I want us to make a parallel two-jaw air gripper for the integrators who build handling lines in clean packing and assembly rooms. It goes on small robots and picks parts up to 4.5 kg, held by friction alone. They buy in batches off a fixed price list, and their own fitters reseal the things on a bench with hand tools. Plan on 400 a year. Parts and labour should stay under 450 euros each. We're a precision machine shop with no money for dies or moulds, and two fitters do all the assembly.

Each jaw travels 12.7 mm, in step with the other, in about 0.7 s. At 7 bar I want 890 N of grip, both jaws together, with fingers reaching up to 152 mm below the jaws' centre line. Often one finger touches the part first, at every pick, and that mustn't wear it out. The robots leave us 3.5 kg. With the jaws open and all fittings on, stay inside 190 mm along the jaws, 95 mm front to back and 130 mm high. Some go beside freezers and some beside drying ovens, so the gripper itself has to stand -30 to 150 °C.

It has to bolt under their tool plate: four M10 screws on 38.1 x 76.2 mm, with an 8 mm dowel midway between each close pair. Or it goes on a bracket behind, which they'll drill to suit us. Their fingers have four M6 holes on a 19.05 mm square and two 5 mm dowels 19.05 mm apart on the upright centre line. Air comes dry, in 4 mm tube, from a valve on the line. The rooms also have a vacuum line in 6 mm tube, at most 0.27 bar under room pressure, to draw off whatever the jaws shed. Leave a place for their 12 mm dovetail cylinder sensors.

---

The payload is easy once the grip is there. 890 N on both jaws is 445 N on each, and at a friction of 0.2 two fingers hold 2 x 0.2 x 445 = 178 N. A 4.5 kg part weighs 44 N, so that is a factor of four. The hard case is the long finger: 445 N at 152 mm puts 68 N m on each jaw, and the jaw's guide has to carry that while it slides.

**Getting 890 N to the end of a long finger**

I consider one cylinder per jaw, lying along the jaws, with racks and a pinion to keep them in step. Without losses each needs 445 / 0.7 = 636 mm² of piston, so about a 32 mm bore with losses. It can be built, but it means two bores, two pistons, two sets of seals and a gear to pay for out of 450 euros. Levers under a single upright piston are cheaper, but their ratio changes through the stroke and every pivot is another wearing fit in a clean room. I choose one upright piston that pushes a wedge between the jaws. Two crossed ribs on the wedge each run in the sloping slot of one jaw, so one flank opens the jaw, the other closes it, and both jaws must move together.

The slope trades force against height. With a 47.6 mm bore and a 12.66 mm shaft, 7 bar gives 1,246 N down and 1,158 N up, and up is the closing stroke. At 40 degrees from the piston axis the jaws get 1,158 / tan 40 = 1,380 N before friction, which leaves only 490 N for all losses. At 34 degrees it is 1,720 N, for a piston stroke of 12.7 / tan 34 = 18.8 mm. At 30 degrees the stroke is 22 mm, and the jaw channel and the cylinder each grow by 3.2 mm, with heavier jaws. I take 34.

The channel height follows: ribs 14 mm high, 18.8 mm of travel and 1.1 mm clear at each end make 35 mm. The jaws are therefore 34.9 mm square.

Now the guide. If each jaw ends at the middle of a 142 mm body, only 58 mm of it is still guided when open, and 68 N m presses each end with 1,160 N. So each jaw is an L: a full block at the finger end and a half-width arm that runs past the middle, beside the other jaw's arm. Closed, the arm ends 44 mm beyond the axis. Open, 102 mm is still in the channel and the end load falls to 660 N, and the friction falls with it. Both jaws are the same piece, turned half round.

The jaws slide on plain faces. Rolling guides would lower the friction but cost too much here. Jaws and wedge are 16MnCr5, milled or turned, case hardened and ground. The jaws and the shaft get hard chrome.

Body and plate are 7075-T6, hard anodised with PTFE, and that surface serves as cylinder wall, jaw guide and shaft bearing, with no liner or bush. In steel these two pieces would add about 2.5 kg and break the 3.5 kg limit. The body is milled from bar in four set-ups, which needs no die or mould. It is one piece, so the bore, shaft hole and channel need no bolted joint between them.

**When one finger touches first**

With one jaw blocked while closing, the wedge is pushed sideways by up to 1,158 / tan 34 = 1,720 N before friction. The shaft's hole has only 4.5 mm of land below its seal, so I don't want it to take that alone. A hardened pin stands in the bottom plate and runs in a bore up the middle of the wedge. It has 0.05 mm of play against the shaft's 0.14 mm, so it loads first. Near the closed end I estimate that it takes 835 N at 19 mm from its root. That is 15.9 N m, or 320 MPa of plain bending in the 7.95 mm shank, and it repeats at every pick. The root therefore has a ground 1.2 mm radius. The 16 mm foot spreads the load in the plate.

In closing, the two jaws also twist the wedge, with 860 N x 10 mm = 8.6 N m. The sides of the ribs bear that on the slot floors, with 0.05 mm of play.

**Air, and the wall around the cylinder's mouth**

The piston is turned 6061-T6, guided by two slit PTFE rings, with one O-ring to the bore and another round the shaft's end. One M6 screw holds it to the shaft: 1,158 / 20.1 mm² = 58 MPa before preload. The torque that keeps this joint shut at every stroke has to be worked out. It stops against the cap when closed and on the bore's floor when open, so the wedge never strikes anything.

A spiral ring holds the cap, which saves a ring of screws. The 1.96 mm lip above its groove carries 1,246 / (3.14 x 50.8 x 1.96) = 4.0 MPa. Cap and ring both lie under the top face, so neither stands in a tool plate's way.

Ports come in pairs on top, front and back, joined by drillings. The air comes in at the front, because elbows in the top pair would stand some 20 mm above the face that the tool plate needs. The top pair lies 31.7 mm from the axis, close to the ring's groove. I make it M6, with flush plugs sealed in the thread: 3.3 mm of wall remains, and a parallel thread does not wedge it outward. The front and back pairs are 1/8 NPT, and the back pair leaves the shop plugged. The three elbows are brass compression fittings, since push-in ones of polymer bear only about 0 to 60 °C. Opening air enters under the cap through a window, and a ramped relief lets the piston's O-ring pass that window uncut during assembly.

The vacuum port opens into the jaw channel. Chamfers along the arms' inner edges join the spaces round the wedge, so the vacuum reaches them all. A samarium cobalt ring magnet on the piston, which stands the heat, works the sensors in two dovetail slots on the front. Seals, magnet, retaining rings, screws, dowels, M10 inserts, plugs, elbows and the check valve in the box are bought.

**Assembly and resealing**

Plugs, inserts and the shaft's U-cup go into the body first. One jaw is laid on each side of the wedge, and the group goes into the upturned channel. The plate follows with its pins already pressed in, and six M6 screws close it. Then the gripper stands on its plate for the piston, its screw, the cap and the ring. To change the piston and cap seals, a fitter unwinds the ring, draws the cap out with an M6 screw in its raised middle, undoes the piston's screw and draws the piston out by its hub. The U-cup also needs the plate and jaws out.

**What it meets, and what it gives away**

- Travel: met, 12.7 mm a jaw, positively in step.
- Grip of 890 N at 152 mm: to be tested. With a 44.45 mm bore and its 998 N up, I estimate 970 N at a friction of 0.08, 890 N at 0.10 and 820 N at 0.12, which falls short once the grease is gone. The 47.6 mm bore gives 0.7 x (1,780 - 126) = 1,158 N up, and 820 x 1,158 / 998 = 950 N of grip at 0.12. That is 7% to spare on a guessed friction, so the grip must still be measured with the grease gone.
- Payload of 4.5 kg: to be tested with the grip. At rest and at a friction of 0.2 the factor is four; quick moves and a part held off its centre use some of it.
- Stroke in 0.7 s: to be tested, with restrictors at the valve.
- One finger first: to be tested. The radius concentrates the pin's stress to an estimated 520 MPa, and to 670 MPa if the pin stands 0.05 mm out of line. The pin's hardness isn't in the model yet; it must be set, and its fatigue strength compared with these stresses, before release.
- Mass: met, about 2.8 kg with fittings, of 3.5 kg allowed.
- Size: met, 170.4 x 83.2 x 93.9 mm, jaws open and over the elbows, inside 190 x 95 x 130 mm. The elbows may stand out 95 - 64.8 = 30.2 mm at the front, and take 83.2 - 64.8 = 18.4 mm.
- -30 to 150 °C: to be tested. The channel shrinks onto the jaws by 35 x 0.000012 x 50 = 0.02 mm in the cold, out of the 0.05 mm or more of play that the coatings leave at mean sizes. At the limits of the tolerances I estimate that almost none is left, so the jaws must be shown to slide at -30 °C at those limits. Long spells at 150 °C also weaken 7075-T6 for good, so body and plate have to be worked out with its aged strength. Standard fluoroelastomer seals are rated to only about -20 °C, so all seals are of a low-temperature grade, bought for -40 °C. The elbows are all metal and stand the range.
- Rear bracket and tool plate: met. The back has four M10 and two 8 mm dowel holes, which the bracket is drilled to suit. The top holes match the tool plate, four M10 on 38.1 x 76.2 mm with an 8 mm dowel hole midway between each close pair, and their plate needs no openings: the top plugs and the cap's middle end 93.9 - 93.4 = 0.5 mm under the top face.
- Finger pattern and tube sizes: met, with four M6 on a 19.05 mm square, two 5 mm dowel holes 19.05 mm apart on the upright centre line, and elbows for 4 and 6 mm tube.
- Vacuum draw-off and sensor switching: to be tested. The jaws have no wipers, so the vacuum does all the cleaning.
- Resealing with hand tools: to be tested. A flat cap has nothing to pull on and would also take low-pressure air, which can throw it at the fitter. So the cap has a raised middle with a blind M6 thread. Its O-ring drags on 3.14 x 47.6 = 150 mm of wall, which at an estimated 0.5 N per mm is 75 N, and four turns of M6 thread hold far more. The piston has only its hub's 1.7 mm collar above the circlip for pliers to grip; if they slip, it needs a pull thread too.
- 450 euros: not costed. The single cylinder, plain slides, one jaw shape and machining without dies all serve it; the metal elbows, the low-temperature seals and the check valve add to it. 400 a year is about eight a week for two fitters, which isn't shown either: their hours, the machining and the bought parts have to be added up.

Two more trade-offs are mine. There is no spring or brake, so the part drops if the air fails, unless the line has a check valve. That can hurt someone, so a pilot-operated check valve with a hand vent comes in the box with each gripper. The manual has it fitted in the closing tube, with its pilot on the opening tube, close to the gripper but out of the oven's heat and the freezer's cold; how long it holds is still to be tested, and until then this hazard stays open. The manual also says that the fitter must open the vent and take off both tubes before unwinding the cap's ring, or the trapped air kicks the cap up and, once the screw is undone, throws the piston. And the jaw's play lets a 152 mm fingertip shift by 0.1 x 152 / 102 = 0.15 mm before the load takes it up.

design.py (build123d, millimetres) builds the pieces and their assembly, and ends with product, the parts list, where each made piece names the folder of its shop programs. Its other words: bodies: what moves as one, the first standing still; joins: how the copies of a body hold; joints: a tree, each at 0 in the pose drawn; flexible: thin and springy; stops: copies that meet at the end of a range; loops: pins that close a linkage; order: each copy with the way it comes from, and how far; show: about six seconds of the product at work; along: threaded on before the wire is fixed; carries: the load of its use; yearly: how many are made in a year; spec: the ratings, loads, sizes and flows of such a product; drives: what moves each axis; tools: tool points with their payload; tolerances: datums, sizes and fits that matter, by piece. Part 1 of 2:

FILE: design.py
"""Parallel pneumatic two-jaw gripper: 47.6 bore, 25.4 stroke, wedge drive. The jaws run along y; the front is +x."""

import math

from build123d import *


# Ratings
BORE = 47.6
JAW_STROKE = 12.7
PRESSURE = 7  # bar
PURGE_VACUUM = 0.27  # bar under the room's pressure, at most
GRIP = 890  # N, both jaws together; at the fingers' full reach and with 50 N of seal drag they close with about 1125 at a friction of 0.08, and 950 at 0.12
STROKE_TIME = 0.7
FINGER_REACH = 152
PAYLOAD = 4.5
WEDGE_ANGLE = 34  # from the piston's axis
PISTON_STROKE = JAW_STROKE / math.tan(math.radians(WEDGE_ANGLE))

PLAY = 0.1  # of the sliding and slip fits; all sizes are before coating, which takes up 0.05 at most
ANODISE_GROWTH = 0.03  # of the hard coat, on a diameter or a width
BORE_CUT = BORE + ANODISE_GROWTH
DRILL_POINT = 118
LEAD_ANGLE = 30  # of every edge that a seal passes

# Body outline
WIDTH = 64.8
HEIGHT = 93.9
LENGTH = 142
BLOCK_LENGTH = 98.5  # the cylinder block on top of the jaw housing
PLATE_T = 6.35
END_TOP = 63  # top of the lower end faces
FACET = 5.2  # at 45 degrees, between end face and shoulder
SHOULDER_ANGLE = 15
BLEND_R = 8
SIDE_CHAMFER = 2.7
FOOT_CHAMFER = 0.8
SHOULDER_TOP = END_TOP + FACET + (LENGTH / 2 - FACET - BLOCK_LENGTH / 2) * math.tan(math.radians(SHOULDER_ANGLE))
BLEND_TOP = SHOULDER_TOP + BLEND_R * math.tan(math.radians(90 - SHOULDER_ANGLE) / 2)
CHANNEL = 35  # square
CHANNEL_CUT = CHANNEL + ANODISE_GROWTH  # its width before the coat; the steel jaws keep side play when the body shrinks in the cold
CHANNEL_LEAD = 0.5  # for the jaws, on both edges that the plate covers
CHANNEL_TOP = PLATE_T + CHANNEL
JAW_Z = PLATE_T + CHANNEL / 2

# Sensor slots in the front, for 12 mm dovetail sensors
SENSOR_Y = 7.3
SENSOR_W = 13  # at the floor
SENSOR_DEPTH = 2.2
SENSOR_ANGLE = 60

# Cylinder mouth, retaining ring and cap, as the air holds them: the cap against the ring, the ring against its groove's upper flank
MOUTH_D = 49.2
MOUTH_CHAMFER = 0.3
BORE_LEAD = 0.3
CAP_SET_IN = 3.2
CAP_TOP = HEIGHT - CAP_SET_IN
RING_T, RING_WALL = 1.24, 3  # medium-duty spiral ring for a 1-15/16 inch bore
RING_GROOVE_D, RING_GROOVE_W = 50.8, 1.42
RING_GROOVE_Z = CAP_TOP + RING_T - RING_GROOVE_W
RING_GAP = 8  # between the ends of the two turns
CAP_T = 6
CAP_RECESS_D, CAP_RECESS_DEPTH = 35, 2.5  # takes the piston's hub and circlip; its floor is the stop with the jaws closed
CAP_FLANGE_D = MOUTH_D - PLAY
CAP_FLANGE_T = 1.6
CAP_D = BORE - PLAY
CAP_FLOAT = 0.3  # the cap sinks this far onto its seat while the ring is wound in
CAP_SEAT_Z = CAP_TOP - CAP_FLANGE_T - CAP_FLOAT
CAP_Z = CAP_TOP - CAP_T
CAP_LAND = 1
CAP_GROOVE_D = 44.8
CAP_GROOVE_W = 2.5
CAP_ORING = (44.17, 1.78)  # AS568-031, bore and cord
CAP_BOSS_D, CAP_BOSS_H = 14, 2.7  # ends under the body's top face
CAP_TAP_DEPTH, CAP_DRILL_DEPTH = 4, 5  # blind M6 thread: a screw in it draws the cap out
TURNED_CHAMFER = 0.3

# Piston, from its underside up
PISTON_D = 47.15
STOP_D, STOP_H = 22, 0.5
LAND = 1
WEAR_GROOVE_D, WEAR_GROOVE_W = 44.45, 2
SEAL_GROOVE_D, SEAL_GROOVE_W = 43.15, 3.5
PISTON_ORING = (42.52, 2.62)  # AS568-131, bore and cord
WEAR_GROOVES = (STOP_H + LAND, STOP_H + 3 * LAND + WEAR_GROOVE_W + SEAL_GROOVE_W)
SEAL_GROOVE = WEAR_GROOVES[0] + WEAR_GROOVE_W + LAND
MAGNET_SEAT = WEAR_GROOVES[1] + WEAR_GROOVE_W + LAND
MAGNET_D, MAGNET_BORE, MAGNET_T = 40, 25, 3
HUB_D = MAGNET_BORE - 2 * PLAY
CLIP_GROOVE_D, CLIP_GROOVE_W = 23.9, 1.3  # DIN 471, 25 x 1.2
CLIP_T, CLIP_LUG, CLIP_B, CLIP_HOLE, CLIP_LUG_W, CLIP_GAP = 1.2, 4.4, 3, 2, 4, 3.6
CLIP_GROOVE = MAGNET_SEAT + MAGNET_T
HUB_COLLAR = 1.7
PISTON_H = CLIP_GROOVE + CLIP_GROOVE_W + HUB_COLLAR
PILOT_D, PILOT_DEPTH = 12.75, 8  # takes the shaft's end
PILOT_GROOVE, PILOT_GROOVE_D, PILOT_GROOVE_W = 2.5, 15.5, 2.5
PILOT_ORING = (12.42, 1.78)  # AS568-014, bore and cord; it seals the screw's hole between the two chambers
PISTON_CBORE_D, PISTON_CBORE_DEPTH = 11, 6.3
PISTON_SCREW_L = 10
WEAR_RING_D, WEAR_RING_BORE, WEAR_RING_W = BORE - PLAY / 2, WEAR_GROOVE_D + PLAY / 2, WEAR_GROOVE_W - PLAY
WEAR_RING_GAP = 3  # the PTFE grows 2 mm round the piston at 150 C
PISTON_Z = CAP_Z + CAP_RECESS_DEPTH - PISTON_H
FLOOR_Z = PISTON_Z - PISTON_STROKE

# Shaft, wedge and guide pin
SHAFT_HOLE = 12.8
SHAFT_HOLE_CHAMFER = 0.5
SHAFT_PLAY, GUIDE_PLAY = 0.14, 0.05  # the guide pin has less play, so that it takes side load before the shaft's hole does
RIB_PLAY = 0.08
RIB_SIDE_PLAY = 0.05  # the two jaws twist the wedge about its axis; the ribs' sides bear that on the slots' floors
SHAFT_D = SHAFT_HOLE - SHAFT_PLAY
SHAFT_LEAD = 1
SHAFT_ROOT_R = 0.4
SHAFT_TAP_DEPTH, SHAFT_DRILL_DEPTH = PILOT_DEPTH, 11  # the soft, tapped end lies wholly in the piston
CUP_D, CUP_H = 17.46, 2.4  # U-cup 1/2 x 11/16 x 3/32 inch
CUP_GROOVE_W, CUP_LIP = 2.8, 1.2  # the wall under the groove is the shaft's bearing
CUP_Z = FLOOR_Z - CUP_LIP - CUP_GROOVE_W
SLOT_W, SLOT_R, SLOT_LEAD = 30, 0.8, 0.5  # the slot in each jaw
RIB_W, RIB_T, RIB_ROOT_R, RIB_EDGE = SLOT_W - RIB_PLAY, 10, 1, 1
RIB_H = 14  # stays over 1 clear of the channel's roof and of the plate at the piston's stops
SLOT_DEPTH = RIB_T + RIB_SIDE_PLAY  # from the middle plane
SLOT_WAY = (0, math.sin(math.radians(WEDGE_ANGLE)), -math.cos(math.radians(WEDGE_ANGLE)))  # down the slot of the jaw at -y
WEDGE_D = 45  # over the tips of the ribs
WEDGE_Z = JAW_Z + PISTON_STROKE / 2
SHAFT_TOP = PISTON_Z + PILOT_DEPTH - WEDGE_Z
GUIDE_BORE_D, GUIDE_BORE_DEPTH = 8, 30
GUIDE_DRILL_D, GUIDE_DRILL_DEPTH = 7.6, 31
GUIDE_PIN_D, GUIDE_PIN_L, GUIDE_PIN_LEAD = GUIDE_BORE_D - GUIDE_PLAY, 36, 1
GUIDE_PIN_ROOT_R = 1.2  # ground with the shank: the pin bends here each time one finger touches first
GUIDE_SEAT_D, GUIDE_PRESS = 16, 0.05  # the pin's wide foot spreads side load in the plate, and is still tight at 150 C
GUIDE_FOOT_D, GUIDE_FOOT_H, GUIDE_FOOT_LEAD = GUIDE_SEAT_D + GUIDE_PRESS, 6, 0.4
GUIDE_FLAT, GUIDE_FLAT_FROM = 0.3, GUIDE_FOOT_H + 0.8  # lets air and grease out of the wedge's blind bore; it faces the front, away from the load
PIN_PRESS = 0.03  # the plate's dowel holes are reamed this much under
PIN_SET_IN = 0.15  # the pins end this far inside the plate's underside

# Jaws
JAW = CHANNEL - PLAY  # square
JAW_PROUD = 1.5
JAW_END = LENGTH / 2 + JAW_PROUD  # end face from the middle, closed
JAW_CHAMFER = 0.7  # round the end face and the arm's end
JAW_EDGE = 0.5  # on the long edges
JAW_BLOCK = 20
ARM_END = 44  # beyond the middle
ARM_FACE = 0.04  # from the middle plane
ARM_ROOT_R = 2  # also in the notches
SHAFT_NOTCH, PIN_NOTCH = 7, 5.2  # room from the piston's axis
VENT, VENT_FROM = 3, 12  # chamfers on the arm's inner edges, from inside the slot and notch to its end
FINGER_PITCH = 19.05
FINGER_TAP_DEPTH, FINGER_DRILL_DEPTH = 12, 15
FINGER_DOWEL = 5
FINGER_DOWEL_DEPTH = 10
FINGER_SCREWS = [(i * FINGER_PITCH / 2, k * FINGER_PITCH / 2) for i in (-1, 1) for k in (-1, 1)]
FINGER_DOWELS = [(0, k * FINGER_PITCH / 2) for k in (-1, 1)]

# Threads: major diameter, pitch, tap drill, countersink
M6 = (6, 1, 5, 6.6)
M14_FINE = (14, 1, 13, 15.2)
NPT = (10.24, 0.941, 8.7, 10.8)  # 1/8-27 NPT, its taper left off
M6_CLEARANCE = 6.6
REAM_STOCK, REAM_RUNOUT, REAM_CHAMFER = 0.2, 1.5, 0.3
DOWEL_POSITION = 0.026  # the zone that each dowel hole is held in
STACK = 0.05  # plus or minus, on each height that sets the wedge's end positions

MOUNT_SHORT, MOUNT_LONG = 38.1, 76.2
MOUNT_M, MOUNT_PITCH = 10, 1.5
MOUNT_DOWEL = 8
MOUNT_DOWEL_DEPTH = 9
INSERT_L = 10
INSERT_SET_IN = 0.6
INSERT_SLOT_W, INSERT_SLOT_DEPTH = 2.4, 1.4
INSERT_TAP_DEPTH, INSERT_DRILL_DEPTH = 12.1, 18
THROUGH_D, THROUGH_CBORE_D, THROUGH_CBORE_DEPTH = 9, 14, 9  # for M8 cap screws from the front
MOUNT_YS = (-MOUNT_LONG / 2, MOUNT_LONG / 2)
TOP_INSERTS = [(i * MOUNT_SHORT / 2, y) for i in (-1, 1) for y in MOUNT_YS]
TOP_DOWELS = [(0, y) for y in MOUNT_YS]
BACK_UPPER_Z, BACK_LOWER_Z, BACK_DOWEL_Z = 62, 52, 47  # all holes of the back lie in solid metal above the jaw channel
BACK_LOWER_PITCH = MOUNT_LONG + MOUNT_SHORT
THROUGH_HOLES = [(y, BACK_UPPER_Z) for y in MOUNT_YS]
BACK_INSERTS = [(i * BACK_LOWER_PITCH / 2, BACK_LOWER_Z) for i in (-1, 1)] + THROUGH_HOLES
BACK_DOWELS = [(y, BACK_DOWEL_Z) for y in MOUNT_YS]

# Air: the ports at -y open the jaws, those at +y close them
PORT_OFFSET = 21.2
PORT_TAP_DEPTH, PORT_DRILL_DEPTH = 12.1, 13.6  # a standard taper tap cuts to gauge with its tip this deep, ASME B1.20.1
TOP_PORT, TOP_PORT_TAP_DEPTH = M6, 8  # a parallel thread, plugged flush: it leaves a full wall to the ring's groove and does not wedge it
TOP_PORT_OFFSET = 22.4  # further out than the side ports, for that wall; the drillings still end in the back ports, behind their plugs
SIDE_PORT_Z = 47.8
CROSS_D, DROP_D = 4, 4.8  # drillings from front to back, and from each top port down into its back port
CROSS_OFFSET = 1.8  # the opening drilling passes under the bore; the closing one breaks into its floor, under the lower wear ring
DROP_DEPTH = HEIGHT - SIDE_PORT_Z - DROP_D / 2
RELIEF_D, RELIEF_W, RELIEF_Z = 48.65, 3, 82.4  # under the cap; it lets the piston's O-ring pass the window uncut
WINDOW_D, WINDOW_OFFSET = 32, 11.1  # a crescent cut from the relief to the axis of the opening port on top, under its thread
SIDE_PORTS = [(i * PORT_OFFSET, SIDE_PORT_Z) for i in (-1, 1)]  # y and z, in front and back
CROSS_HOLES = [(i * PORT_OFFSET, SIDE_PORT_Z + i * CROSS_OFFSET) for i in (-1, 1)]
TOP_PORTS = [(-TOP_PORT_OFFSET, i * TOP_PORT_OFFSET) for i in (-1, 1)]
PURGE_PORT = (47, 27.5)  # y and z, in the front; it opens into the jaw channel
PLUG_L, PLUG_KEY, PLUG_SOCKET = 6.35, 4.76, 3.5
TOP_PLUG_L, TOP_PLUG_KEY, TOP_PLUG_SOCKET = 6, 3, 3
PLUG_SET_IN = 0.5  # the back and the top are mounting faces

# Bottom plate
PLATE_CORNER = 1.2
PLATE_SCREW_X, PLATE_SCREW_Y, PLATE_DOWEL_Y = 24.5, 62, 51
PLATE_SCREWS = [(i * PLATE_SCREW_X, k * PLATE_SCREW_Y) for i in (-1, 1) for k in (-1, 0, 1)]
PLATE_DOWELS = [(i * PLATE_SCREW_X, -i * PLATE_DOWEL_Y) for i in (-1, 1)]
PLATE_DOWEL = (5, 12)
PLATE_DOWEL_HOLE, PLATE_DOWEL_DEPTH = 5.02, 7  # slip fit in the body
DOWEL_SLOT_L, DOWEL_SLOT_W = 6, 5.05  # the second dowel stands in a slot that points at the first, so that their distance is free
DOWEL_SLOT_ANGLE = -math.degrees(math.atan2(PLATE_DOWEL_Y, PLATE_SCREW_X))
PLATE_TAP_DEPTH, PLATE_DRILL_DEPTH = 12, 15
PLATE_SCREW_L = 16
FLAT_HEAD_D, FLAT_HEAD_SET_IN, FLAT_HEAD_KEY = 13.44, 0.1, 4  # ISO 10642 M6
CAP_HEAD_D, CAP_HEAD_H, CAP_HEAD_KEY = 10, 6, 5  # ISO 4762 M6

# Compression elbows in the front ports, all metal for the heat and the cold; heights count from the body's face
AIR_ELBOW = (4, 3, 10)  # tube, way and nut
PURGE_ELBOW = (6, 4, 12)
ELBOW_STUD_L, ELBOW_BODY = 6, 11
ELBOW_AXIS, ELBOW_REACH = 12.4, 20
ELBOW_SOCKET = 8  # takes the tube's end

# Labels, without their print: width, length along the surface, corner radius
MAKER_LABEL = (38.1, 16.5, 1)
TYPE_LABEL = (50.8, 26.5, 3)
LABEL_MARGIN = 1
LABEL_TOP = HEIGHT - LABEL_MARGIN
LABEL_T = 0.15

UP = (Align.CENTER, Align.CENTER, Align.MIN)
DOWN = (Align.CENTER, Align.CENTER, Align.MAX)


def point_length(d):
    """Length of a twist drill's point."""
    return d / 2 / math.tan(math.radians(DRILL_POINT / 2))


def on_top(spots):
    return [Location((x, y, HEIGHT)) for x, y in spots]


def on_underside(spots):
    return [Location((x, y, PLATE_T), (180, 0, 0)) for x, y in spots]


def on_front(spots):
    return [Location((WIDTH / 2, y, z), (0, 90, 0)) for y, z in spots]


def on_back(spots):
    return [Location((-WIDTH / 2, y, z), (0, -90, 0)) for y, z in spots]


def blind_hole(d, depth):
    """A drilled hole with its point, at the current locations."""
    Hole(d / 2, depth)
    with Locations((0, 0, -depth)):
        Cone(0, d / 2, point_length(d), align=DOWN, mode=Mode.SUBTRACT)


def tapped_hole(thread, tap_depth, drill_depth, flat_floor=False):
    major, _, drill, countersink = thread
    CounterSinkHole(major / 2, countersink / 2, tap_depth, counter_sink_angle=90)
    if flat_floor:
        Hole(drill / 2, drill_depth)
    else:
        blind_hole(drill, drill_depth)


def dowel_hole(d, depth):
    CounterSinkHole(d / 2, d / 2 + REAM_CHAMFER, depth, counter_sink_angle=90)
    blind_hole(round(d - REAM_STOCK, 1), depth + REAM_RUNOUT)


def groove(inner_d, outer_d, z, width):
    """A ring-shaped cut about the z axis, from z up."""
    with BuildSketch(Plane.XY.offset(z)) as ring:
        Circle(outer_d / 2)
        Circle(inner_d / 2, mode=Mode.SUBTRACT)
    extrude(ring.sketch, amount=width, mode=Mode.SUBTRACT)


def body_outline():
    """Half of the body seen from the front, as y and z, from the plate up to the top."""
    return [(LENGTH / 2, PLATE_T), (LENGTH / 2, END_TOP), (LENGTH / 2 - FACET, END_TOP + FACET), (BLOCK_LENGTH / 2, SHOULDER_TOP), (BLOCK_LENGTH / 2, HEIGHT)]


def make_body():
    half = body_outline()
    with BuildPart() as body:
        with BuildSketch(Plane.YZ) as outline:
            Polygon(*half, *[(-y, z) for y, z in reversed(half)], align=None)
            fillet(outline.vertices().filter_by_position(Axis.Y, SHOULDER_TOP - 0.1, SHOULDER_TOP + 0.1), BLEND_R)
        extrude(amount=WIDTH / 2, both=True)
        side_edges = body.edges().filter_by(lambda edge: abs(edge.center().X) > WIDTH / 2 - 0.1)
        chamfer(side_edges.filter_by_position(Axis.Z, END_TOP, HEIGHT - 1), SIDE_CHAMFER)
        chamfer(body.edges().filter_by(Axis.Y).group_by(Axis.Z)[0], FOOT_CHAMFER)

        # Jaw channel
        with Locations((0, 0, PLATE_T)):
            Box(CHANNEL_CUT, LENGTH, CHANNEL, align=UP, mode=Mode.SUBTRACT)
        chamfer(body.edges(Select.LAST).filter_by(Axis.Y).group_by(Axis.Z)[0], CHANNEL_LEAD)

        # Cylinder, with the cap's seat and the ring's groove, and the shaft hole with the U-cup's groove
        with Locations((0, 0, HEIGHT)):
            CounterSinkHole(MOUTH_D / 2, MOUTH_D / 2 + MOUTH_CHAMFER, HEIGHT - CAP_SEAT_Z, counter_sink_angle=90)
        with Locations((0, 0, CAP_SEAT_Z)):
            CounterSinkHole(BORE_CUT / 2, BORE_CUT / 2 + BORE_LEAD, CAP_SEAT_Z - FLOOR_Z, counter_sink_angle=2 * LEAD_ANGLE)
        with Locations((0, 0, RING_GROOVE_Z)):
            Cylinder(RING_GROOVE_D / 2, RING_GROOVE_W, align=UP, mode=Mode.SUBTRACT)
        ramp = (RELIEF_D - BORE_CUT) / 2 / math.tan(math.radians(LEAD_ANGLE))
        with BuildSketch(Plane.XZ):
            with Locations((0, RELIEF_Z)):
                flank = [(0, RELIEF_W / 2 + ramp), (BORE_CUT / 2, RELIEF_W / 2 + ramp), (RELIEF_D / 2, RELIEF_W / 2)]
                Polygon(*[(r, -z) for r, z in flank], *reversed(flank), align=None)
        revolve(axis=Axis.Z, mode=Mode.SUBTRACT)
        with Locations(Location((0, 0, CHANNEL_TOP), (180, 0, 0))):
            CounterSinkHole(SHAFT_HOLE / 2, SHAFT_HOLE / 2 + SHAFT_HOLE_CHAMFER, FLOOR_Z - CHANNEL_TOP, counter_sink_angle=90)
        with Locations((0, 0, CUP_Z)):
            Cylinder(CUP_D / 2, CUP_GROOVE_W, align=UP, mode=Mode.SUBTRACT)

        # Sensor slots
        undercut = SENSOR_DEPTH / math.tan(math.radians(SENSOR_ANGLE))
        with BuildSketch(Plane.XY.offset(PLATE_T)):
            with Locations((WIDTH / 2, -SENSOR_Y), (WIDTH / 2, SENSOR_Y)):
                Polygon((0, SENSOR_W / 2 - undercut), (-SENSOR_DEPTH, SENSOR_W / 2), (-SENSOR_DEPTH, -SENSOR_W / 2), (0, undercut - SENSOR_W / 2), align=None)
        extrude(amount=HEIGHT, mode=Mode.SUBTRACT)

        # Mounting holes
        with Locations(*on_top(TOP_INSERTS), *on_back(BACK_INSERTS)):
            tapped_hole(M14_FINE, INSERT_TAP_DEPTH, INSERT_DRILL_DEPTH, flat_floor=True)
        with Locations(*on_top(TOP_DOWELS), *on_back(BACK_DOWELS)):
            dowel_hole(MOUNT_DOWEL, MOUNT_DOWEL_DEPTH)
        with Locations(*on_front(THROUGH_HOLES)):
            CounterBoreHole(THROUGH_D / 2, THROUGH_CBORE_D / 2, THROUGH_CBORE_DEPTH, WIDTH)

        # Ports and their drillings
        with Locations(*on_top(TOP_PORTS)):
            tapped_hole(TOP_PORT, TOP_PORT_TAP_DEPTH, PORT_DRILL_DEPTH)
        with Locations(*on_front(SIDE_PORTS), *on_back(SIDE_PORTS)):
            tapped_hole(NPT, PORT_TAP_DEPTH, PORT_DRILL_DEPTH, flat_floor=True)
        with Locations(*on_front(CROSS_HOLES)):
            Hole(CROSS_D / 2, WIDTH)
        with Locations(*on_top(TOP_PORTS)):
            Hole(DROP_D / 2, DROP_DEPTH)
        with Locations((-WINDOW_OFFSET, -WINDOW_OFFSET, RELIEF_Z)):
            Cylinder(WINDOW_D / 2, RELIEF_W, mode=Mode.SUBTRACT)
        with Locations(*on_front([PURGE_PORT])):
            tapped_hole(NPT, PORT_TAP_DEPTH, WIDTH / 2, flat_floor=True)

        # Holes for the plate
        with Locations(*on_underside(PLATE_SCREWS)):
            tapped_hole(M6, PLATE_TAP_DEPTH, PLATE_DRILL_DEPTH)
        with Locations(*on_underside(PLATE_DOWELS)):
            dowel_hole(PLATE_DOWEL_HOLE, PLATE_DOWEL_DEPTH)
        slot = Plane.XY.offset(PLATE_T).shift_origin((*PLATE_DOWELS[1], PLATE_T))
        with BuildSketch(slot):
            SlotOverall(DOWEL_SLOT_L, DOWEL_SLOT_W, rotation=DOWEL_SLOT_ANGLE)
        extrude(amount=PLATE_DOWEL_DEPTH, mode=Mode.SUBTRACT)
        with BuildSketch(slot):
            SlotOverall(DOWEL_SLOT_L + 2 * REAM_CHAMFER, DOWEL_SLOT_W + 2 * REAM_CHAMFER, rotation=DOWEL_SLOT_ANGLE)
        extrude(amount=REAM_CHAMFER, taper=45, mode=Mode.SUBTRACT)
    return body.part


def make_bottom_plate():
    with BuildPart() as plate:
        Box(WIDTH, LENGTH, PLATE_T, align=UP)
        chamfer(plate.edges().filter_by(Axis.Z), PLATE_CORNER)
        with Locations(*[Location((x, y, 0), (180, 0, 0)) for x, y in PLATE_SCREWS]):
            CounterSinkHole(M6_CLEARANCE / 2, FLAT_HEAD_D / 2 + FLAT_HEAD_SET_IN, PLATE_T, counter_sink_angle=90)
        with Locations(*[(x, y, PLATE_T) for x, y in PLATE_DOWELS]):
            CounterSinkHole((PLATE_DOWEL[0] - PIN_PRESS) / 2, PLATE_DOWEL[0] / 2 + REAM_CHAMFER, PLATE_T, counter_sink_angle=90)
        with Locations((0, 0, PLATE_T)):
            CounterSinkHole(GUIDE_SEAT_D / 2, GUIDE_SEAT_D / 2 + REAM_CHAMFER, PLATE_T, counter_sink_angle=90)
    return plate.part


def make_jaw():
    """The origin lies on the piston's axis with the jaw closed; the end face is at -y, the arm at +x."""
    with BuildPart() as jaw:
        with Locations((0, -JAW_END, 0)):
            Box(JAW, JAW_END + ARM_END, JAW, align=(Align.CENTER, Align.MIN, Align.CENTER))
        chamfer(jaw.faces().filter_by(Axis.Y).edges(), JAW_CHAMFER)
        with BuildSketch(Plane.XZ) as section:
            Rectangle(JAW, JAW)
            chamfer(section.vertices(), JAW_EDGE)
        extrude(amount=LENGTH, both=True, mode=Mode.INTERSECT)

        # Room for the other jaw's arm
        with BuildSketch() as step:
            with Locations((ARM_FACE, JAW_BLOCK - JAW_END)):
                Rectangle(JAW, LENGTH, align=(Align.MAX, Align.MIN))
            fillet(step.vertices(), ARM_ROOT_R)
        extrude(amount=JAW, both=True, mode=Mode.SUBTRACT)

        # Sloping slot for the wedge's rib
        with BuildSketch(Plane((0, 0, WEDGE_Z - JAW_Z), x_dir=(1, 0, 0), z_dir=SLOT_WAY)):
            RectangleRounded(2 * SLOT_DEPTH, SLOT_W, SLOT_R)
            with Locations((ARM_FACE + SLOT_LEAD, 0)):
                Polygon((0, SLOT_W / 2), (-1, SLOT_W / 2 + 1), (-1, -SLOT_W / 2 - 1), (0, -SLOT_W / 2), align=None)
        extrude(amount=2 * JAW, both=True, mode=Mode.SUBTRACT)

        # Notches for the shaft above the slot and the guide pin below it
        for room, way in ((SHAFT_NOTCH, 1), (PIN_NOTCH, -1)):
            with BuildSketch():
                with Locations((0, JAW_STROKE / 2)):
                    RectangleRounded(2 * room, 2 * room + JAW_STROKE, ARM_ROOT_R)
            extrude(amount=way * JAW, mode=Mode.SUBTRACT)

        # Vents: they join the rooms over and under the wedge and at both arms' ends, so that the purge port reaches them all
        with BuildSketch(Plane.XZ.offset(-VENT_FROM)):
            with Locations((ARM_FACE, JAW / 2), (ARM_FACE, -JAW / 2)):
                RegularPolygon(VENT, 4)
        extrude(amount=-ARM_END, mode=Mode.SUBTRACT)

        # Holes for the finger
        with Locations(*[Location((x, -JAW_END, z), (90, 0, 0)) for x, z in FINGER_SCREWS]):
            tapped_hole(M6, FINGER_TAP_DEPTH, FINGER_DRILL_DEPTH)
        with Locations(*[Location((x, -JAW_END, z), (90, 0, 0)) for x, z in FINGER_DOWELS]):
            dowel_hole(FINGER_DOWEL, FINGER_DOWEL_DEPTH)
    return jaw.part


def make_wedge():
    """Two crossed ribs under the shaft; the origin is the middle of the ribs."""
    with BuildPart() as wedge:
        Cylinder(WEDGE_D / 2, RIB_H)
        Box(2 * RIB_T, 2 * WEDGE_D, 2 * RIB_H, mode=Mode.INTERSECT)

        # Each rib's flanks run past the middle plane, so that their root radius clears the jaw; their chamfers clear the slot's corners
        for side in (1, -1):
            with BuildSketch(Plane((0, 0, 0), x_dir=(side, 0, 0), z_dir=(0, side * SLOT_WAY[1], SLOT_WAY[2]))):
                with Locations((-RIB_ROOT_R, RIB_W / 2), (-RIB_ROOT_R, -RIB_W / 2 - WEDGE_D)):
                    RectangleRounded(2 * RIB_T, WEDGE_D, RIB_ROOT_R, align=Align.MIN)
                with Locations((RIB_T, RIB_W / 2), (RIB_T, -RIB_W / 2)):
                    RegularPolygon(RIB_EDGE, 4)
            extrude(amount=WEDGE_D, both=True, mode=Mode.SUBTRACT)

        # Shaft, with the piston screw's thread above and the guide pin's bore below
        Cylinder(SHAFT_D / 2, SHAFT_TOP, align=UP)
        root = wedge.edges().filter_by(GeomType.CIRCLE).filter_by(lambda edge: abs(edge.radius - SHAFT_D / 2) < 0.01).group_by(Axis.Z)[0]
        fillet(root, SHAFT_ROOT_R)
        top = wedge.faces().sort_by(Axis.Z)[-1]
        chamfer(top.edges(), SHAFT_LEAD * math.tan(math.radians(LEAD_ANGLE)), SHAFT_LEAD, reference=top)
        with Locations((0, 0, SHAFT_TOP)):
            tapped_hole(M6, SHAFT_TAP_DEPTH, SHAFT_DRILL_DEPTH)
        with Locations(Location((0, 0, -RIB_H / 2), (180, 0, 0))):
            CounterSinkHole(GUIDE_BORE_D / 2, GUIDE_BORE_D / 2 + REAM_CHAMFER, GUIDE_BORE_DEPTH, counter_sink_angle=90)
            blind_hole(GUIDE_DRILL_D, GUIDE_DRILL_DEPTH)
    return wedge.part


def make_guide_pin():
    """A foot that is pressed into the plate, and a shank that runs in the wedge."""
    lead_slope = math.tan(math.radians(LEAD_ANGLE))
    with BuildPart() as pin:
        Cylinder(GUIDE_FOOT_D / 2, GUIDE_FOOT_H, align=UP)
        Cylinder(GUIDE_PIN_D / 2, GUIDE_PIN_L, align=UP)
        fillet(pin.edges().filter_by(GeomType.CIRCLE).group_by(SortBy.RADIUS)[0].sort_by(Axis.Z)[0], GUIDE_PIN_ROOT_R)
        for side, lead in ((0, GUIDE_FOOT_LEAD), (-1, GUIDE_PIN_LEAD)):
            end = pin.faces().sort_by(Axis.Z)[side]
            chamfer(end.edges(), lead * lead_slope, lead, reference=end)
        with Locations((GUIDE_PIN_D - GUIDE_FLAT, 0, GUIDE_FLAT_FROM)):
            Box(GUIDE_PIN_D, GUIDE_PIN_D, GUIDE_PIN_L, align=UP, mode=Mode.SUBTRACT)
    return pin.part


def make_piston():
    with BuildPart() as piston:
        Cylinder(STOP_D / 2, STOP_H, align=UP)
        with Locations((0, 0, STOP_H)):
            Cylinder(PISTON_D / 2, MAGNET_SEAT - STOP_H, align=UP)
            Cylinder(HUB_D / 2, PISTON_H - STOP_H, align=UP)
        rims = piston.edges().filter_by(GeomType.CIRCLE)
        chamfer(rims.group_by(SortBy.RADIUS)[-1] + rims.group_by(Axis.Z)[-1], TURNED_CHAMFER)
        for z in WEAR_GROOVES:
            groove(WEAR_GROOVE_D, BORE, z, WEAR_GROOVE_W)
        groove(SEAL_GROOVE_D, BORE, SEAL_GROOVE, SEAL_GROOVE_W)
        groove(CLIP_GROOVE_D, BORE, CLIP_GROOVE, CLIP_GROOVE_W)
        with Locations((0, 0, PISTON_H)):
            CounterBoreHole(M6_CLEARANCE / 2, PISTON_CBORE_D / 2, PISTON_CBORE_DEPTH, PISTON_H)
        with Locations(Location((0, 0, 0), (180, 0, 0))):
            Hole(PILOT_D / 2, PILOT_DEPTH)
        chamfer(piston.faces().sort_by(Axis.Z)[0].inner_wires()[0].edges(), TURNED_CHAMFER)
        with Locations((0, 0, PILOT_GROOVE)):
            Cylinder(PILOT_GROOVE_D / 2, PILOT_GROOVE_W, align=UP, mode=Mode.SUBTRACT)
    return piston.part


def make_cap():
    with BuildPart() as cap:
        Cylinder(CAP_D / 2, CAP_T, align=UP)
        with Locations((0, 0, CAP_T)):
            Cylinder(CAP_FLANGE_D / 2, CAP_FLANGE_T, align=DOWN)
        rims = cap.edges().filter_by(GeomType.CIRCLE).group_by(Axis.Z)
        chamfer(rims[0] + rims[-1], TURNED_CHAMFER)
        groove(CAP_GROOVE_D, MOUTH_D, CAP_LAND, CAP_GROOVE_W)
        with Locations(Location((0, 0, 0), (180, 0, 0))):
            Hole(CAP_RECESS_D / 2, CAP_RECESS_DEPTH)
        chamfer(cap.faces().sort_by(Axis.Z)[0].inner_wires()[0].edges(), TURNED_CHAMFER)

        # Raised middle with the thread that the cap is drawn out by
        with Locations((0, 0, CAP_T)):
            Cylinder(CAP_BOSS_D / 2, CAP_BOSS_H, align=UP)
        chamfer(cap.edges().filter_by(GeomType.CIRCLE).group_by(Axis.Z)[-1], TURNED_CHAMFER)
        with Locations((0, 0, CAP_T + CAP_BOSS_H)):
            tapped_hole(M6, CAP_TAP_DEPTH, CAP_DRILL_DEPTH, flat_floor=True)
    return cap.part


def make_wear_ring():
    with BuildPart() as ring:
        Cylinder(WEAR_RING_D / 2, WEAR_RING_W, align=UP)
        Cylinder(WEAR_RING_BORE / 2, WEAR_RING_W, align=UP, mode=Mode.SUBTRACT)
        with Locations((WEAR_RING_D / 2, 0, 0)):
            Box(WEAR_RING_D / 4, WEAR_RING_GAP, WEAR_RING_W, align=UP, mode=Mode.SUBTRACT)
    return ring.part


def make_o_ring(bore, cord):
    with BuildPart() as ring:
        Torus((bore + cord) / 2, cord / 2)
    return ring.part


def make_u_cup():
    """The heel lies on z = 0; the lips open upward, toward the pressure, and press on shaft and groove."""
    r, w = SHAFT_D / 2, (CUP_D - SHAFT_D) / 2
    shape = [(0.07, 0), (0.93, 0), (0.97, 0.4), (1.1, 0.82), (0.95, 1), (0.75, 1), (0.55, 0.5), (0.45, 0.5), (0.25, 1), (0.05, 1), (-0.1, 0.82), (0.03, 0.4)]
    with BuildPart() as cup:
        with BuildSketch(Plane.XZ):
            Polygon(*[(r + u * w, v * CUP_H) for u, v in shape], align=None)
        revolve(axis=Axis.Z)
    return cup.part


def make_spiral_ring():
    """Two turns of flat wire; each end stops short of the step between them."""
    with BuildPart() as ring:
        with BuildSketch(Plane.XZ) as turns:
            with Locations((RING_GROOVE_D / 2, 0), (RING_GROOVE_D / 2, RING_T / 2)):
                RectangleRounded(RING_WALL, RING_T / 2, RING_T / 6, align=(Align.MAX, Align.MIN))
        revolve(axis=Axis.Z)
        with Locations((-RING_GROOVE_D / 2, 0, 0), (-RING_GROOVE_D / 2, 0, 0.75 * RING_T)):
            Box(3 * RING_WALL, RING_GAP, RING_T / 4, align=UP, mode=Mode.SUBTRACT)
    return ring.part


def make_magnet():
    with BuildPart() as magnet:
        Cylinder(MAGNET_D / 2, MAGNET_T, align=UP)
        Cylinder(MAGNET_BORE / 2, MAGNET_T, align=UP, mode=Mode.SUBTRACT)
        chamfer(magnet.edges().filter_by(GeomType.CIRCLE), TURNED_CHAMFER)
    return magnet.part


def make_circlip():
    inner, across = CLIP_GROOVE_D / 2, (CLIP_GAP + CLIP_LUG_W) / 2
    down = math.sqrt((inner + CLIP_LUG - CLIP_HOLE) ** 2 - across**2)
    with BuildPart() as clip:
        with BuildSketch() as flat:
            with Locations((0, 0.2 * CLIP_B)):
                Circle(inner + 0.8 * CLIP_B)
            with Locations((-across, -0.6 * inner), (across, -0.6 * inner)):
                Rectangle(CLIP_LUG_W, inner + CLIP_LUG, align=(Align.CENTER, Align.MAX))
            Circle(inner + CLIP_LUG, mode=Mode.INTERSECT)
            Circle(inner, mode=Mode.SUBTRACT)
            Rectangle(CLIP_GAP, inner + 2 * CLIP_LUG, align=(Align.CENTER, Align.MAX), mode=Mode.SUBTRACT)
            fillet(flat.vertices(), 0.15 * CLIP_B)
            with Locations((-across, -down), (across, -down)):
                Circle(CLIP_HOLE / 2, mode=Mode.SUBTRACT)
        extrude(amount=CLIP_T)
    return clip.part


def make_pin(d, length):
    with BuildPart() as pin:
        Cylinder(d / 2, length, align=UP)
        chamfer(pin.edges().filter_by(GeomType.CIRCLE), 0.08 * d)
    return pin.part


def hex_socket(key, z, depth):
    with BuildSketch(Plane.XY.offset(z)) as socket:
        RegularPolygon(key / 2, 6, major_radius=False)
    extrude(socket.sketch, amount=-depth, mode=Mode.SUBTRACT)


def make_cap_screw():
    with BuildPart() as screw:
        Cylinder(M6[0] / 2, PISTON_SCREW_L, align=DOWN)
        Cylinder(CAP_HEAD_D / 2, CAP_HEAD_H, align=UP)
        ends = screw.edges().filter_by(GeomType.CIRCLE).group_by(Axis.Z)
        chamfer(ends[0] + ends[-1], 0.6 * M6[1])
        hex_socket(CAP_HEAD_KEY, CAP_HEAD_H, 0.55 * CAP_HEAD_H)
    return screw.part


def make_flat_head_screw():
    head_h = (FLAT_HEAD_D - M6[0]) / 2
    with BuildPart() as screw:
        Cylinder(M6[0] / 2, PLATE_SCREW_L, align=DOWN)
        chamfer(screw.edges().group_by(Axis.Z)[0], 0.6 * M6[1])
        Cone(M6[0] / 2, FLAT_HEAD_D / 2, head_h, align=DOWN)
        hex_socket(FLAT_HEAD_KEY, 0, 0.7 * head_h)
    return screw.part


def make_insert():
    with BuildPart() as insert:
        Cylinder(M14_FINE[0] / 2, INSERT_L, align=DOWN)
        chamfer(insert.edges().filter_by(GeomType.CIRCLE), 0.4 * M14_FINE[1])
        CounterSinkHole(MOUNT_M / 2, MOUNT_M / 2 + 0.4 * MOUNT_PITCH, INSERT_L, counter_sink_angle=90)
        Box(INSERT_SLOT_W, M14_FINE[0], INSERT_SLOT_DEPTH, align=DOWN, mode=Mode.SUBTRACT)
    return insert.part


def make_port_plug(thread, length, key, socket):
    with BuildPart() as plug:
        Cylinder(thread[0] / 2, length, align=DOWN)
        chamfer(plug.edges().filter_by(GeomType.CIRCLE), 0.6 * thread[1])
        hex_socket(key, 0, socket)
    return plug.part


def make_elbow(tube, way, nut):
    """A compression elbow, drawn in one with its nut; the port's face is z = 0, and the tube leaves toward +x."""
    with BuildPart() as elbow:
        Cylinder(NPT[0] / 2, ELBOW_STUD_L, align=DOWN)
        chamfer(elbow.edges().group_by(Axis.Z)[0], 0.6 * NPT[1])
        Box(ELBOW_BODY, ELBOW_BODY, ELBOW_AXIS + ELBOW_BODY / 2, align=UP)
        with BuildSketch(Plane.YZ.offset(ELBOW_BODY / 2)):
            with Locations((0, ELBOW_AXIS)):
                RegularPolygon(nut / 2, 6, major_radius=False)
        extrude(amount=ELBOW_REACH - ELBOW_BODY / 2)
        with Locations((0, 0, -ELBOW_STUD_L)):
            Cylinder(way / 2, ELBOW_STUD_L + ELBOW_AXIS + way / 2, align=UP, mode=Mode.SUBTRACT)
        with Locations(Location((0, 0, ELBOW_AXIS), (0, 90, 0))):
            Cylinder(way / 2, ELBOW_REACH, align=UP, mode=Mode.SUBTRACT)
        with Locations(Location((ELBOW_REACH, 0, ELBOW_AXIS), (0, 90, 0))):
            Cylinder(tube / 2, ELBOW_SOCKET, align=DOWN, mode=Mode.SUBTRACT)
    return elbow.part


def make_label(width, length, radius):
    """Film on the block's end face at +y, laid down into the blend."""
    centre = Vector(BLOCK_LENGTH / 2 + BLEND_R, BLEND_TOP)
    round_by = (length - (LABEL_TOP - BLEND_TOP)) / BLEND_R
    turn = min(math.degrees(round_by), 90 - SHOULDER_ANGLE)
    normal = Vector(math.cos(math.radians(turn)), math.sin(math.radians(turn)))
    onward = Vector(normal.Y, -normal.X)
    tail = (round_by - math.radians(turn)) * BLEND_R
    end = centre - normal * BLEND_R + onward * tail
    with BuildPart() as label:
        with BuildSketch(Plane.YZ):
            with BuildLine():
                for r in (BLEND_R, BLEND_R - LABEL_T):
                    Line((centre.X - r, LABEL_TOP), (centre.X - r, BLEND_TOP))
                    CenterArc(centre, r, 180, turn)
                    if tail > 0.01:
                        Line(centre - normal * r, centre - normal * r + onward * tail)
                Line((BLOCK_LENGTH / 2, LABEL_TOP), (BLOCK_LENGTH / 2 + LABEL_T, LABEL_TOP))
                Line(end, end + normal * LABEL_T)
            make_face()
        extrude(amount=width / 2, both=True)
        top = Plane((0, BLOCK_LENGTH / 2, LABEL_TOP), x_dir=(-1, 0, 0), z_dir=(0, 1, 0))
        foot = Plane((0, end.X, end.Y), x_dir=(1, 0, 0), z_dir=(0, normal.X, normal.Y))
        with BuildSketch(top, foot):
            Rectangle(width + 2, 2 * radius)
            RectangleRounded(width, 4 * radius, radius, align=(Align.CENTER, Align.MAX), mode=Mode.SUBTRACT)
        extrude(amount=1.5, both=True, mode=Mode.SUBTRACT)
    return label.part

if __name__ == "__main__":
    jaw, wear_ring, insert, plate_screw = make_jaw(), make_wear_ring(), make_insert(), make_flat_head_screw()
    plug = make_port_plug(NPT, PLUG_L, PLUG_KEY, PLUG_SOCKET)
    top_plug = make_port_plug(TOP_PORT, TOP_PLUG_L, TOP_PLUG_KEY, TOP_PLUG_SOCKET)
    dowel = make_pin(*PLATE_DOWEL)
    air_elbow, purge_elbow = make_elbow(*AIR_ELBOW), make_elbow(*PURGE_ELBOW)
    tube_up = Rotation(0, 0, 180)
    insert_in, plug_in = Location((0, 0, -INSERT_SET_IN)), Location((0, 0, -PLUG_SET_IN))
    assembly = Compound(children=[
        Location((0, 0, 0)) * make_body(),  # Body-1
        Location((0, 0, 0)) * make_bottom_plate(),  # Bottom plate-1
        Location((0, 0, JAW_Z)) * jaw,  # Jaw-1
        Location((0, 0, JAW_Z), (0, 0, 180)) * jaw,  # Jaw-2
        Location((0, 0, WEDGE_Z)) * make_wedge(),  # Wedge-1
        Location((0, 0, PISTON_Z)) * make_piston(),  # Piston-1
        Location((0, 0, PISTON_Z + PISTON_H - PISTON_CBORE_DEPTH)) * make_cap_screw(),  # Piston screw, thread lock-1
        *[Location((0, 0, PISTON_Z + z + (WEAR_GROOVE_W - WEAR_RING_W) / 2), (0, 0, 180 * k)) * wear_ring for k, z in enumerate(WEAR_GROOVES)],  # Wear ring
        Location((0, 0, PISTON_Z + SEAL_GROOVE + SEAL_GROOVE_W / 2)) * make_o_ring(*PISTON_ORING),  # Piston O-ring-1
        Location((0, 0, PISTON_Z + PILOT_GROOVE + PILOT_GROOVE_W / 2)) * make_o_ring(*PILOT_ORING),  # Shaft O-ring-1
        Location((0, 0, PISTON_Z + MAGNET_SEAT)) * make_magnet(),  # Magnet-1
        Location((0, 0, PISTON_Z + CLIP_GROOVE + CLIP_GROOVE_W - CLIP_T)) * make_circlip(),  # Magnet circlip-1
        Location((0, 0, CUP_Z)) * make_u_cup(),  # U-cup-1
        Location((0, 0, CAP_Z)) * make_cap(),  # Cap-1
        Location((0, 0, CAP_Z + CAP_LAND + CAP_GROOVE_W / 2)) * make_o_ring(*CAP_ORING),  # Cap O-ring-1
        Location((0, 0, CAP_TOP)) * make_spiral_ring(),  # Cap retaining ring-1
        Location((0, 0, PIN_SET_IN)) * make_guide_pin(),  # Guide pin-1
        *[Location((x, y, PIN_SET_IN)) * dowel for x, y in PLATE_DOWELS],  # Plate dowel
        *[Location((x, y, FLAT_HEAD_SET_IN), (180, 0, 0)) * plate_screw for x, y in PLATE_SCREWS],  # Plate screw, thread lock
        *[place * insert_in * insert for place in on_top(TOP_INSERTS) + on_back(BACK_INSERTS)],  # Threaded insert
        *[place * plug_in * plug for place in on_back(SIDE_PORTS)],  # Port plug
        *[place * plug_in * top_plug for place in on_top(TOP_PORTS)],  # Top plug
        *[place * tube_up * air_elbow for place in on_front(SIDE_PORTS)],  # Air elbow
        on_front([PURGE_PORT])[0] * tube_up * purge_elbow,  # Purge elbow-1
        Location((0, 0, 0), (0, 0, 180)) * make_label(*MAKER_LABEL),  # Maker label-1
        Location((0, 0, 0)) * make_label(*TYPE_LABEL),  # Type label-1
    ])


def copies(name, first, last):
    return [f"{name}-{n}" for n in range(first, last + 1)]


def male(thread, length):
    return {"male": True, "d": thread[0], "pitch": thread[1], "from": [0, 0, 0], "to": [0, 0, -length]}


OPEN_FORCE = PRESSURE / 10 * math.pi / 4 * BORE**2
CLOSE_FORCE = PRESSURE / 10 * math.pi / 4 * (BORE**2 - SHAFT_D**2)
DOWEL_SLOT_FLANKS = [tuple(Vector(PLATE_DOWELS[1]) + Vector(0, side * DOWEL_SLOT_W / 2).rotate(Axis.Z, DOWEL_SLOT_ANGLE))[:2] for side in (1, -1)]

product = {
    "name": "Parallel pneumatic two-jaw gripper",
    "yearly": 400,
    "pieces": {
        "Body": {"folder": "body", "material": "aluminium 7075-T6", "finish": "#9a917c anodised aluminium"},
        "Bottom plate": {"folder": "bottom_plate", "material": "aluminium 7075-T6", "finish": "#7d7873 anodised aluminium"},
        "Jaw": {"folder": "jaw", "material": "case-hardening steel 16MnCr5", "finish": "#838187 hard chrome"},
        "Wedge": {"folder": "wedge", "material": "case-hardening steel 16MnCr5", "finish": "hard chrome"},
        "Piston": {"folder": "piston", "material": "aluminium 6061-T6", "finish": "aluminium"},
        "Cap": {"folder": "cap", "material": "aluminium 6061-T6", "finish": "#d9dacd anodised aluminium"},
        "Wear ring": {"folder": "wear_ring", "material": "PTFE", "finish": "white plastic", "flexible": True},
        "Guide pin": {"folder": "guide_pin", "material": "stainless steel 420", "finish": "ground steel"},
        "Piston screw, thread lock": {"bought": "ISO4762 M6x10", "finish": "stainless steel"},
        "Plate screw, thread lock": {"bought": "ISO10642 M6x16", "finish": "stainless steel"},
        "Piston O-ring": {"bought": "ORING 42.52x2.62", "material": "rubber FKM, low-temperature grade", "finish": "brown rubber", "grams": 1.4},
        "Shaft O-ring": {"bought": "ORING 12.42x1.78", "material": "rubber FKM, low-temperature grade", "finish": "brown rubber", "grams": 0.2},
        "Cap O-ring": {"bought": "ORING 44.17x1.78", "material": "rubber FKM, low-temperature grade", "finish": "brown rubber", "grams": 0.7},
        "U-cup": {"bought": "pneumatic rod seal, U-cup 12.7 x 17.46 x 2.4, low-temperature FKM, -40 C", "material": "rubber FKM, low-temperature grade", "finish": "brown rubber", "grams": 0.4},
        "Magnet": {"bought": "ring magnet 40 x 25 x 3, magnetised along, samarium cobalt, 250 C", "material": "samarium cobalt magnet", "finish": "dark grey steel", "grams": 19},
        "Magnet circlip": {"bought": "shaft circlip DIN 471 25 x 1.2, groove 23.9 x 1.3, stainless", "material": "stainless spring steel 301", "finish": "stainless steel", "grams": 1.9, "flexible": True},
        "Cap retaining ring": {"bought": "two-turn spiral retaining ring for a 1-15/16 inch bore, groove 50.8 x 1.42, stainless", "material": "stainless spring steel 301", "finish": "stainless steel", "grams": 4.4, "flexible": True},
        "Plate dowel": {"bought": "hardened dowel pin 5 m6 x 12, stainless, ISO 8734", "material": "stainless steel 420, hardened", "finish": "ground steel", "grams": 1.8},
        "Threaded insert": {"bought": "slotted threaded insert M10 in M14x1, 10 long, stainless, with thread lock", "material": "stainless steel 303", "finish": "stainless steel", "grams": 5.6,
                            "threads": [male(M14_FINE, INSERT_L), {"male": False, "d": MOUNT_M, "pitch": MOUNT_PITCH, "from": [0, 0, 0], "to": [0, 0, -INSERT_L]}]},
        "Port plug": {"bought": "flush pipe plug 1/8 NPT, hexagon socket 3/16, brass, with thread lock", "material": "brass", "finish": "brass", "grams": 3.5, "threads": [male(NPT, PLUG_L)]},
        "Top plug": {"bought": "set screw M6 x 6, hexagon socket 3, flat point, stainless, with sealing thread lock", "material": "stainless steel 303", "finish": "stainless steel", "grams": 1.1, "threads": [male(TOP_PORT, TOP_PLUG_L)]},
        "Air elbow": {"bought": "compression elbow 1/8 NPT, 4 mm tube, nickel-plated brass, with support sleeve", "material": "brass", "finish": "nickel", "grams": 30, "threads": [male(NPT, ELBOW_STUD_L)]},
        "Purge elbow": {"bought": "compression elbow 1/8 NPT, 6 mm tube, nickel-plated brass, with support sleeve", "material": "brass", "finish": "nickel", "grams": 33, "threads": [male(NPT, ELBOW_STUD_L)]},
        "Maker label": {"bought": "self-adhesive polyester label 38.1 x 16.5", "material": "PET", "finish": "#c9c6c8 plastic", "grams": 0.1},
        "Type label": {"bought": "self-adhesive polyester label 50.8 x 26.5", "material": "PET", "finish": "white plastic", "grams": 0.3},
    },
    "bodies": {
        "frame": ["Body-1"],
        "piston": ["Piston-1", "Wedge-1", "Piston screw, thread lock-1", "Wear ring-1", "Wear ring-2", "Piston O-ring-1", "Shaft O-ring-1", "Magnet-1", "Magnet circlip-1"],
        "jaw 1": ["Jaw-1"],
        "jaw 2": ["Jaw-2"],
    },
    "joins": [
        ["Guide pin-1", "Bottom plate-1", "press"],
        *[[dowel, "Bottom plate-1", "press"] for dowel in copies("Plate dowel", 1, 2)],
        ["Maker label-1", "Body-1", "glue"],
        ["Type label-1", "Body-1", "glue"],
    ],
    "joints": [
        {"name": "piston", "type": "slide", "on": "frame", "moves": "piston", "at": [0, 0, PISTON_Z], "axis": [0, 0, -1], "range": [0, PISTON_STROKE]},
        {"name": "jaw 1", "type": "slide", "on": "frame", "moves": "jaw 1", "at": [0, 0, JAW_Z], "axis": [0, -1, 0], "range": [0, JAW_STROKE]},
        {"name": "jaw 2", "type": "slide", "on": "frame", "moves": "jaw 2", "at": [0, 0, JAW_Z], "axis": [0, 1, 0], "range": [0, JAW_STROKE]},
    ],
    "loops": [
        {"between": [jaw_body, "piston"], "type": "slot", "at": [side * RIB_T / 2, 0, WEDGE_Z], "axis": [1, 0, 0], "along": [0, side * SLOT_WAY[1], SLOT_WAY[2]]}
        for jaw_body, side in (("jaw 1", 1), ("jaw 2", -1))
    ],
    "stops": [
        {"joint": "piston", "at": 0, "between": ["Piston-1", "Cap-1"]},
        {"joint": "piston", "at": PISTON_STROKE, "between": ["Piston-1", "Body-1"]},
    ],
    # Supply: dry air at 1.5 to 7 bar from a four-way valve outside the gripper, through the two air elbows in front; there is nothing electric. The check valve for the closing tube comes in the box and is not drawn
    # The cylinder has no peak: rated is its closing force at full pressure, and peak its opening force
    "drives": [{"joint": "piston", "by": ["Body-1", "Piston-1"], "rated": math.floor(CLOSE_FORCE), "peak": math.floor(OPEN_FORCE), "speed": round(PISTON_STROKE / STROKE_TIME)}],
    "tools": [{"on": "Jaw-1", "at": [0, -JAW_END, JAW_Z], "payload_kg": PAYLOAD}],
    "carries": [{"on": ["Jaw-1", "Jaw-2"], "newtons": round(9.81 * PAYLOAD)}],
    # The body lies on its top while jaws and plate go in, and stands on the plate for the piston and the cap
    "order": [
        {"put": ["Body-1"]},
        {"put": copies("Port plug", 1, 2), "from": [-1, 0, 0], "travel": 15},
        {"put": copies("Top plug", 1, 2), "from": [0, 0, 1], "travel": 15},
        {"put": copies("Threaded insert", 1, 4), "from": [0, 0, 1], "travel": 20},
        {"put": copies("Threaded insert", 5, 8), "from": [-1, 0, 0], "travel": 20},
        {"put": ["U-cup-1"], "from": [0, 0, 1], "travel": 60},
        {"group": "jaws", "steps": [
            {"put": ["Wedge-1"]},
            {"put": ["Jaw-1"], "from": [1, 0, 0], "travel": 50},
            {"put": ["Jaw-2"], "from": [-1, 0, 0], "travel": 50}]},
        {"put": ["@jaws"], "from": [0, 0, -1], "travel": 80},
        {"group": "plate", "steps": [{"put": ["Bottom plate-1"]}, {"put": ["Guide pin-1", *copies("Plate dowel", 1, 2)], "from": [0, 0, 1], "travel": 15}]},
        {"put": ["@plate"], "from": [0, 0, -1], "travel": 45},
        {"put": copies("Plate screw, thread lock", 1, 6), "from": [0, 0, -1], "travel": 25},
        {"group": "piston", "steps": [
            {"put": ["Piston-1"]},
            {"put": ["Magnet-1"], "from": [0, 0, 1], "travel": 15},
            {"put": ["Magnet circlip-1"], "from": [0, 0, 1], "travel": 15},
            {"put": ["Shaft O-ring-1"], "from": [0, 0, -1], "travel": 15},
            {"put": ["Piston O-ring-1"], "from": [0, 0, -1], "travel": 15},
            {"put": ["Wear ring-1"], "from": [0, 0, -1], "travel": 15},
            {"put": ["Wear ring-2"], "from": [0, 0, 1], "travel": 15}]},
        {"put": ["@piston"], "from": [0, 0, 1], "travel": 40},
        {"put": ["Piston screw, thread lock-1"], "from": [0, 0, 1], "travel": 40},
        {"group": "cap", "steps": [{"put": ["Cap-1"]}, {"put": ["Cap O-ring-1"], "from": [0, 0, -1], "travel": 10}]},
        {"put": ["@cap"], "from": [0, 0, 1], "travel": 20},
        {"put": ["Cap retaining ring-1"], "from": [0, 0, 1], "travel": 15},
        {"put": copies("Air elbow", 1, 2), "from": [1, 0, 0], "travel": 15},
        {"put": ["Purge elbow-1"], "from": [1, 0, 0], "travel": 15},
        {"put": ["Maker label-1"], "from": [0, -1, 1], "travel": 40},
        {"put": ["Type label-1"], "from": [0, 1, 1], "travel": 40},
    ],
    "show": [
        {"move": {"piston": PISTON_STROKE}, "seconds": STROKE_TIME}, {"move": {"piston": PISTON_STROKE}, "seconds": 0.8},
        {"move": {"piston": 0}, "seconds": STROKE_TIME}, {"move": {"piston": 0}, "seconds": 0.8},
    ] * 2,
    "tolerances": {
        "Body": {"general": "ISO 2768-mK", "datums": [[PLATE_SCREW_X, PLATE_SCREW_Y / 2, PLATE_T], [SHAFT_HOLE / 2, 0, CHANNEL_TOP + 3], [CHANNEL_CUT / 2, LENGTH / 4, JAW_Z]], "features": [
            {"at": [0, 0, FLOOR_Z + PISTON_STROKE], "d": BORE_CUT, "size": "H7", "position": 0.05, "ra": 0.2},
            {"at": [0, 0, CHANNEL_TOP + 3], "d": SHAFT_HOLE, "size": "H7", "position": DOWEL_POSITION, "ra": 0.4},
            {"at": [0, 0, CUP_Z + CUP_GROOVE_W / 2], "d": CUP_D, "size": "H9", "ra": 0.8},
            {"at": [0, 0, CAP_TOP - CAP_FLANGE_T / 2], "d": MOUTH_D, "size": "H8"},
            {"at": [0, 0, RING_GROOVE_Z + RING_GROOVE_W / 2], "d": RING_GROOVE_D, "size": "H10"},
            {"at": [(MOUTH_D + RING_GROOVE_D) / 4, 0, RING_GROOVE_Z + RING_GROOVE_W], "place": STACK},
            {"at": [(MOUTH_D + BORE_CUT + 2 * BORE_LEAD) / 4, 0, CAP_SEAT_Z], "place": STACK},
            {"at": [BORE / 3, 0, FLOOR_Z], "place": STACK},
            *[{"at": [side * CHANNEL_CUT / 2, LENGTH / 4, JAW_Z], "place": 0.02} for side in (1, -1)],
            {"at": [0, LENGTH / 4, CHANNEL_TOP], "place": 0.02},
            {"at": [*PLATE_DOWELS[0], PLATE_T + 4], "d": PLATE_DOWEL_HOLE, "size": "H7", "position": DOWEL_POSITION},
            *[{"at": [*flank, PLATE_T + 4], "place": 0.016} for flank in DOWEL_SLOT_FLANKS],
            *[{"at": [x, y, HEIGHT - 4], "d": MOUNT_DOWEL, "size": "H7", "position": DOWEL_POSITION} for x, y in TOP_DOWELS],
            *[{"at": [4 - WIDTH / 2, y, z], "d": MOUNT_DOWEL, "size": "H7", "position": DOWEL_POSITION} for y, z in BACK_DOWELS]]},
        "Bottom plate": {"general": "ISO 2768-mK", "datums": [[0, LENGTH / 4, PLATE_T], [0, 0, PLATE_T / 2], [*PLATE_DOWELS[0], PLATE_T / 2]], "features": [
            {"at": [0, 0, PLATE_T / 2], "d": GUIDE_SEAT_D, "size": "H6"},
            *[{"at": [x, y, PLATE_T / 2], "size": "H7", "position": DOWEL_POSITION} for x, y in PLATE_DOWELS]]},
        "Jaw": {"general": "ISO 2768-mK", "datums": [[JAW / 4, -LENGTH / 4, -JAW / 2], [JAW / 2, 0, 0], [0, -JAW_END, 0]], "features": [
            {"at": [JAW / 4, -LENGTH / 4, JAW / 2], "place": 0.01},
            {"at": [-JAW / 2, JAW_BLOCK / 2 - JAW_END, 0], "place": 0.01},
            {"at": [ARM_FACE, -LENGTH / 4, 0], "place": 0.01},
            {"at": [SLOT_DEPTH, JAW_STROKE / 2, 0], "place": 0.01},
            *[{"at": [RIB_T / 2, JAW_STROKE / 2 + side * SLOT_W / 2 / SLOT_WAY[2], 0], "place": 0.01} for side in (1, -1)],
            *[{"at": [x, 4 - JAW_END, z], "d": FINGER_DOWEL, "size": "H7", "position": DOWEL_POSITION} for x, z in FINGER_DOWELS]]},
        "Wedge": {"general": "ISO 2768-mK", "datums": [[SHAFT_D / 2, 0, RIB_H], [SHAFT_D / 3, 0, SHAFT_TOP], [RIB_T, 0, 0]], "features": [
            {"at": [SHAFT_D / 2, 0, RIB_H], "size": "h6", "ra": 0.2},
            *[{"at": [0.8 * RIB_T, 0, side * RIB_H / 2], "place": 2 * STACK} for side in (1, -1)],
            *[{"at": [side * RIB_T, 0, 0], "place": 0.01} for side in (1, -1)],
            *[{"at": [side * RIB_T / 2, flank * RIB_W / 2 / SLOT_WAY[2], 0], "place": 0.01} for side in (1, -1) for flank in (1, -1)],
            {"at": [0, 0, 0], "d": GUIDE_BORE_D, "size": "H6", "position": 0.02}]},
        "Guide pin": {"general": "ISO 2768-mK", "datums": [[GUIDE_FOOT_D / 2, 0, GUIDE_FOOT_H / 2]], "features": [
            {"at": [GUIDE_FOOT_D / 2, 0, GUIDE_FOOT_H / 2], "size": "js5"},
            {"at": [-GUIDE_PIN_D / 2, 0, GUIDE_PIN_L / 2], "size": "h6", "position": 0.01, "ra": 0.4},
            {"at": [-0.4 * GUIDE_FOOT_D, 0, GUIDE_FOOT_H], "place": STACK}]},
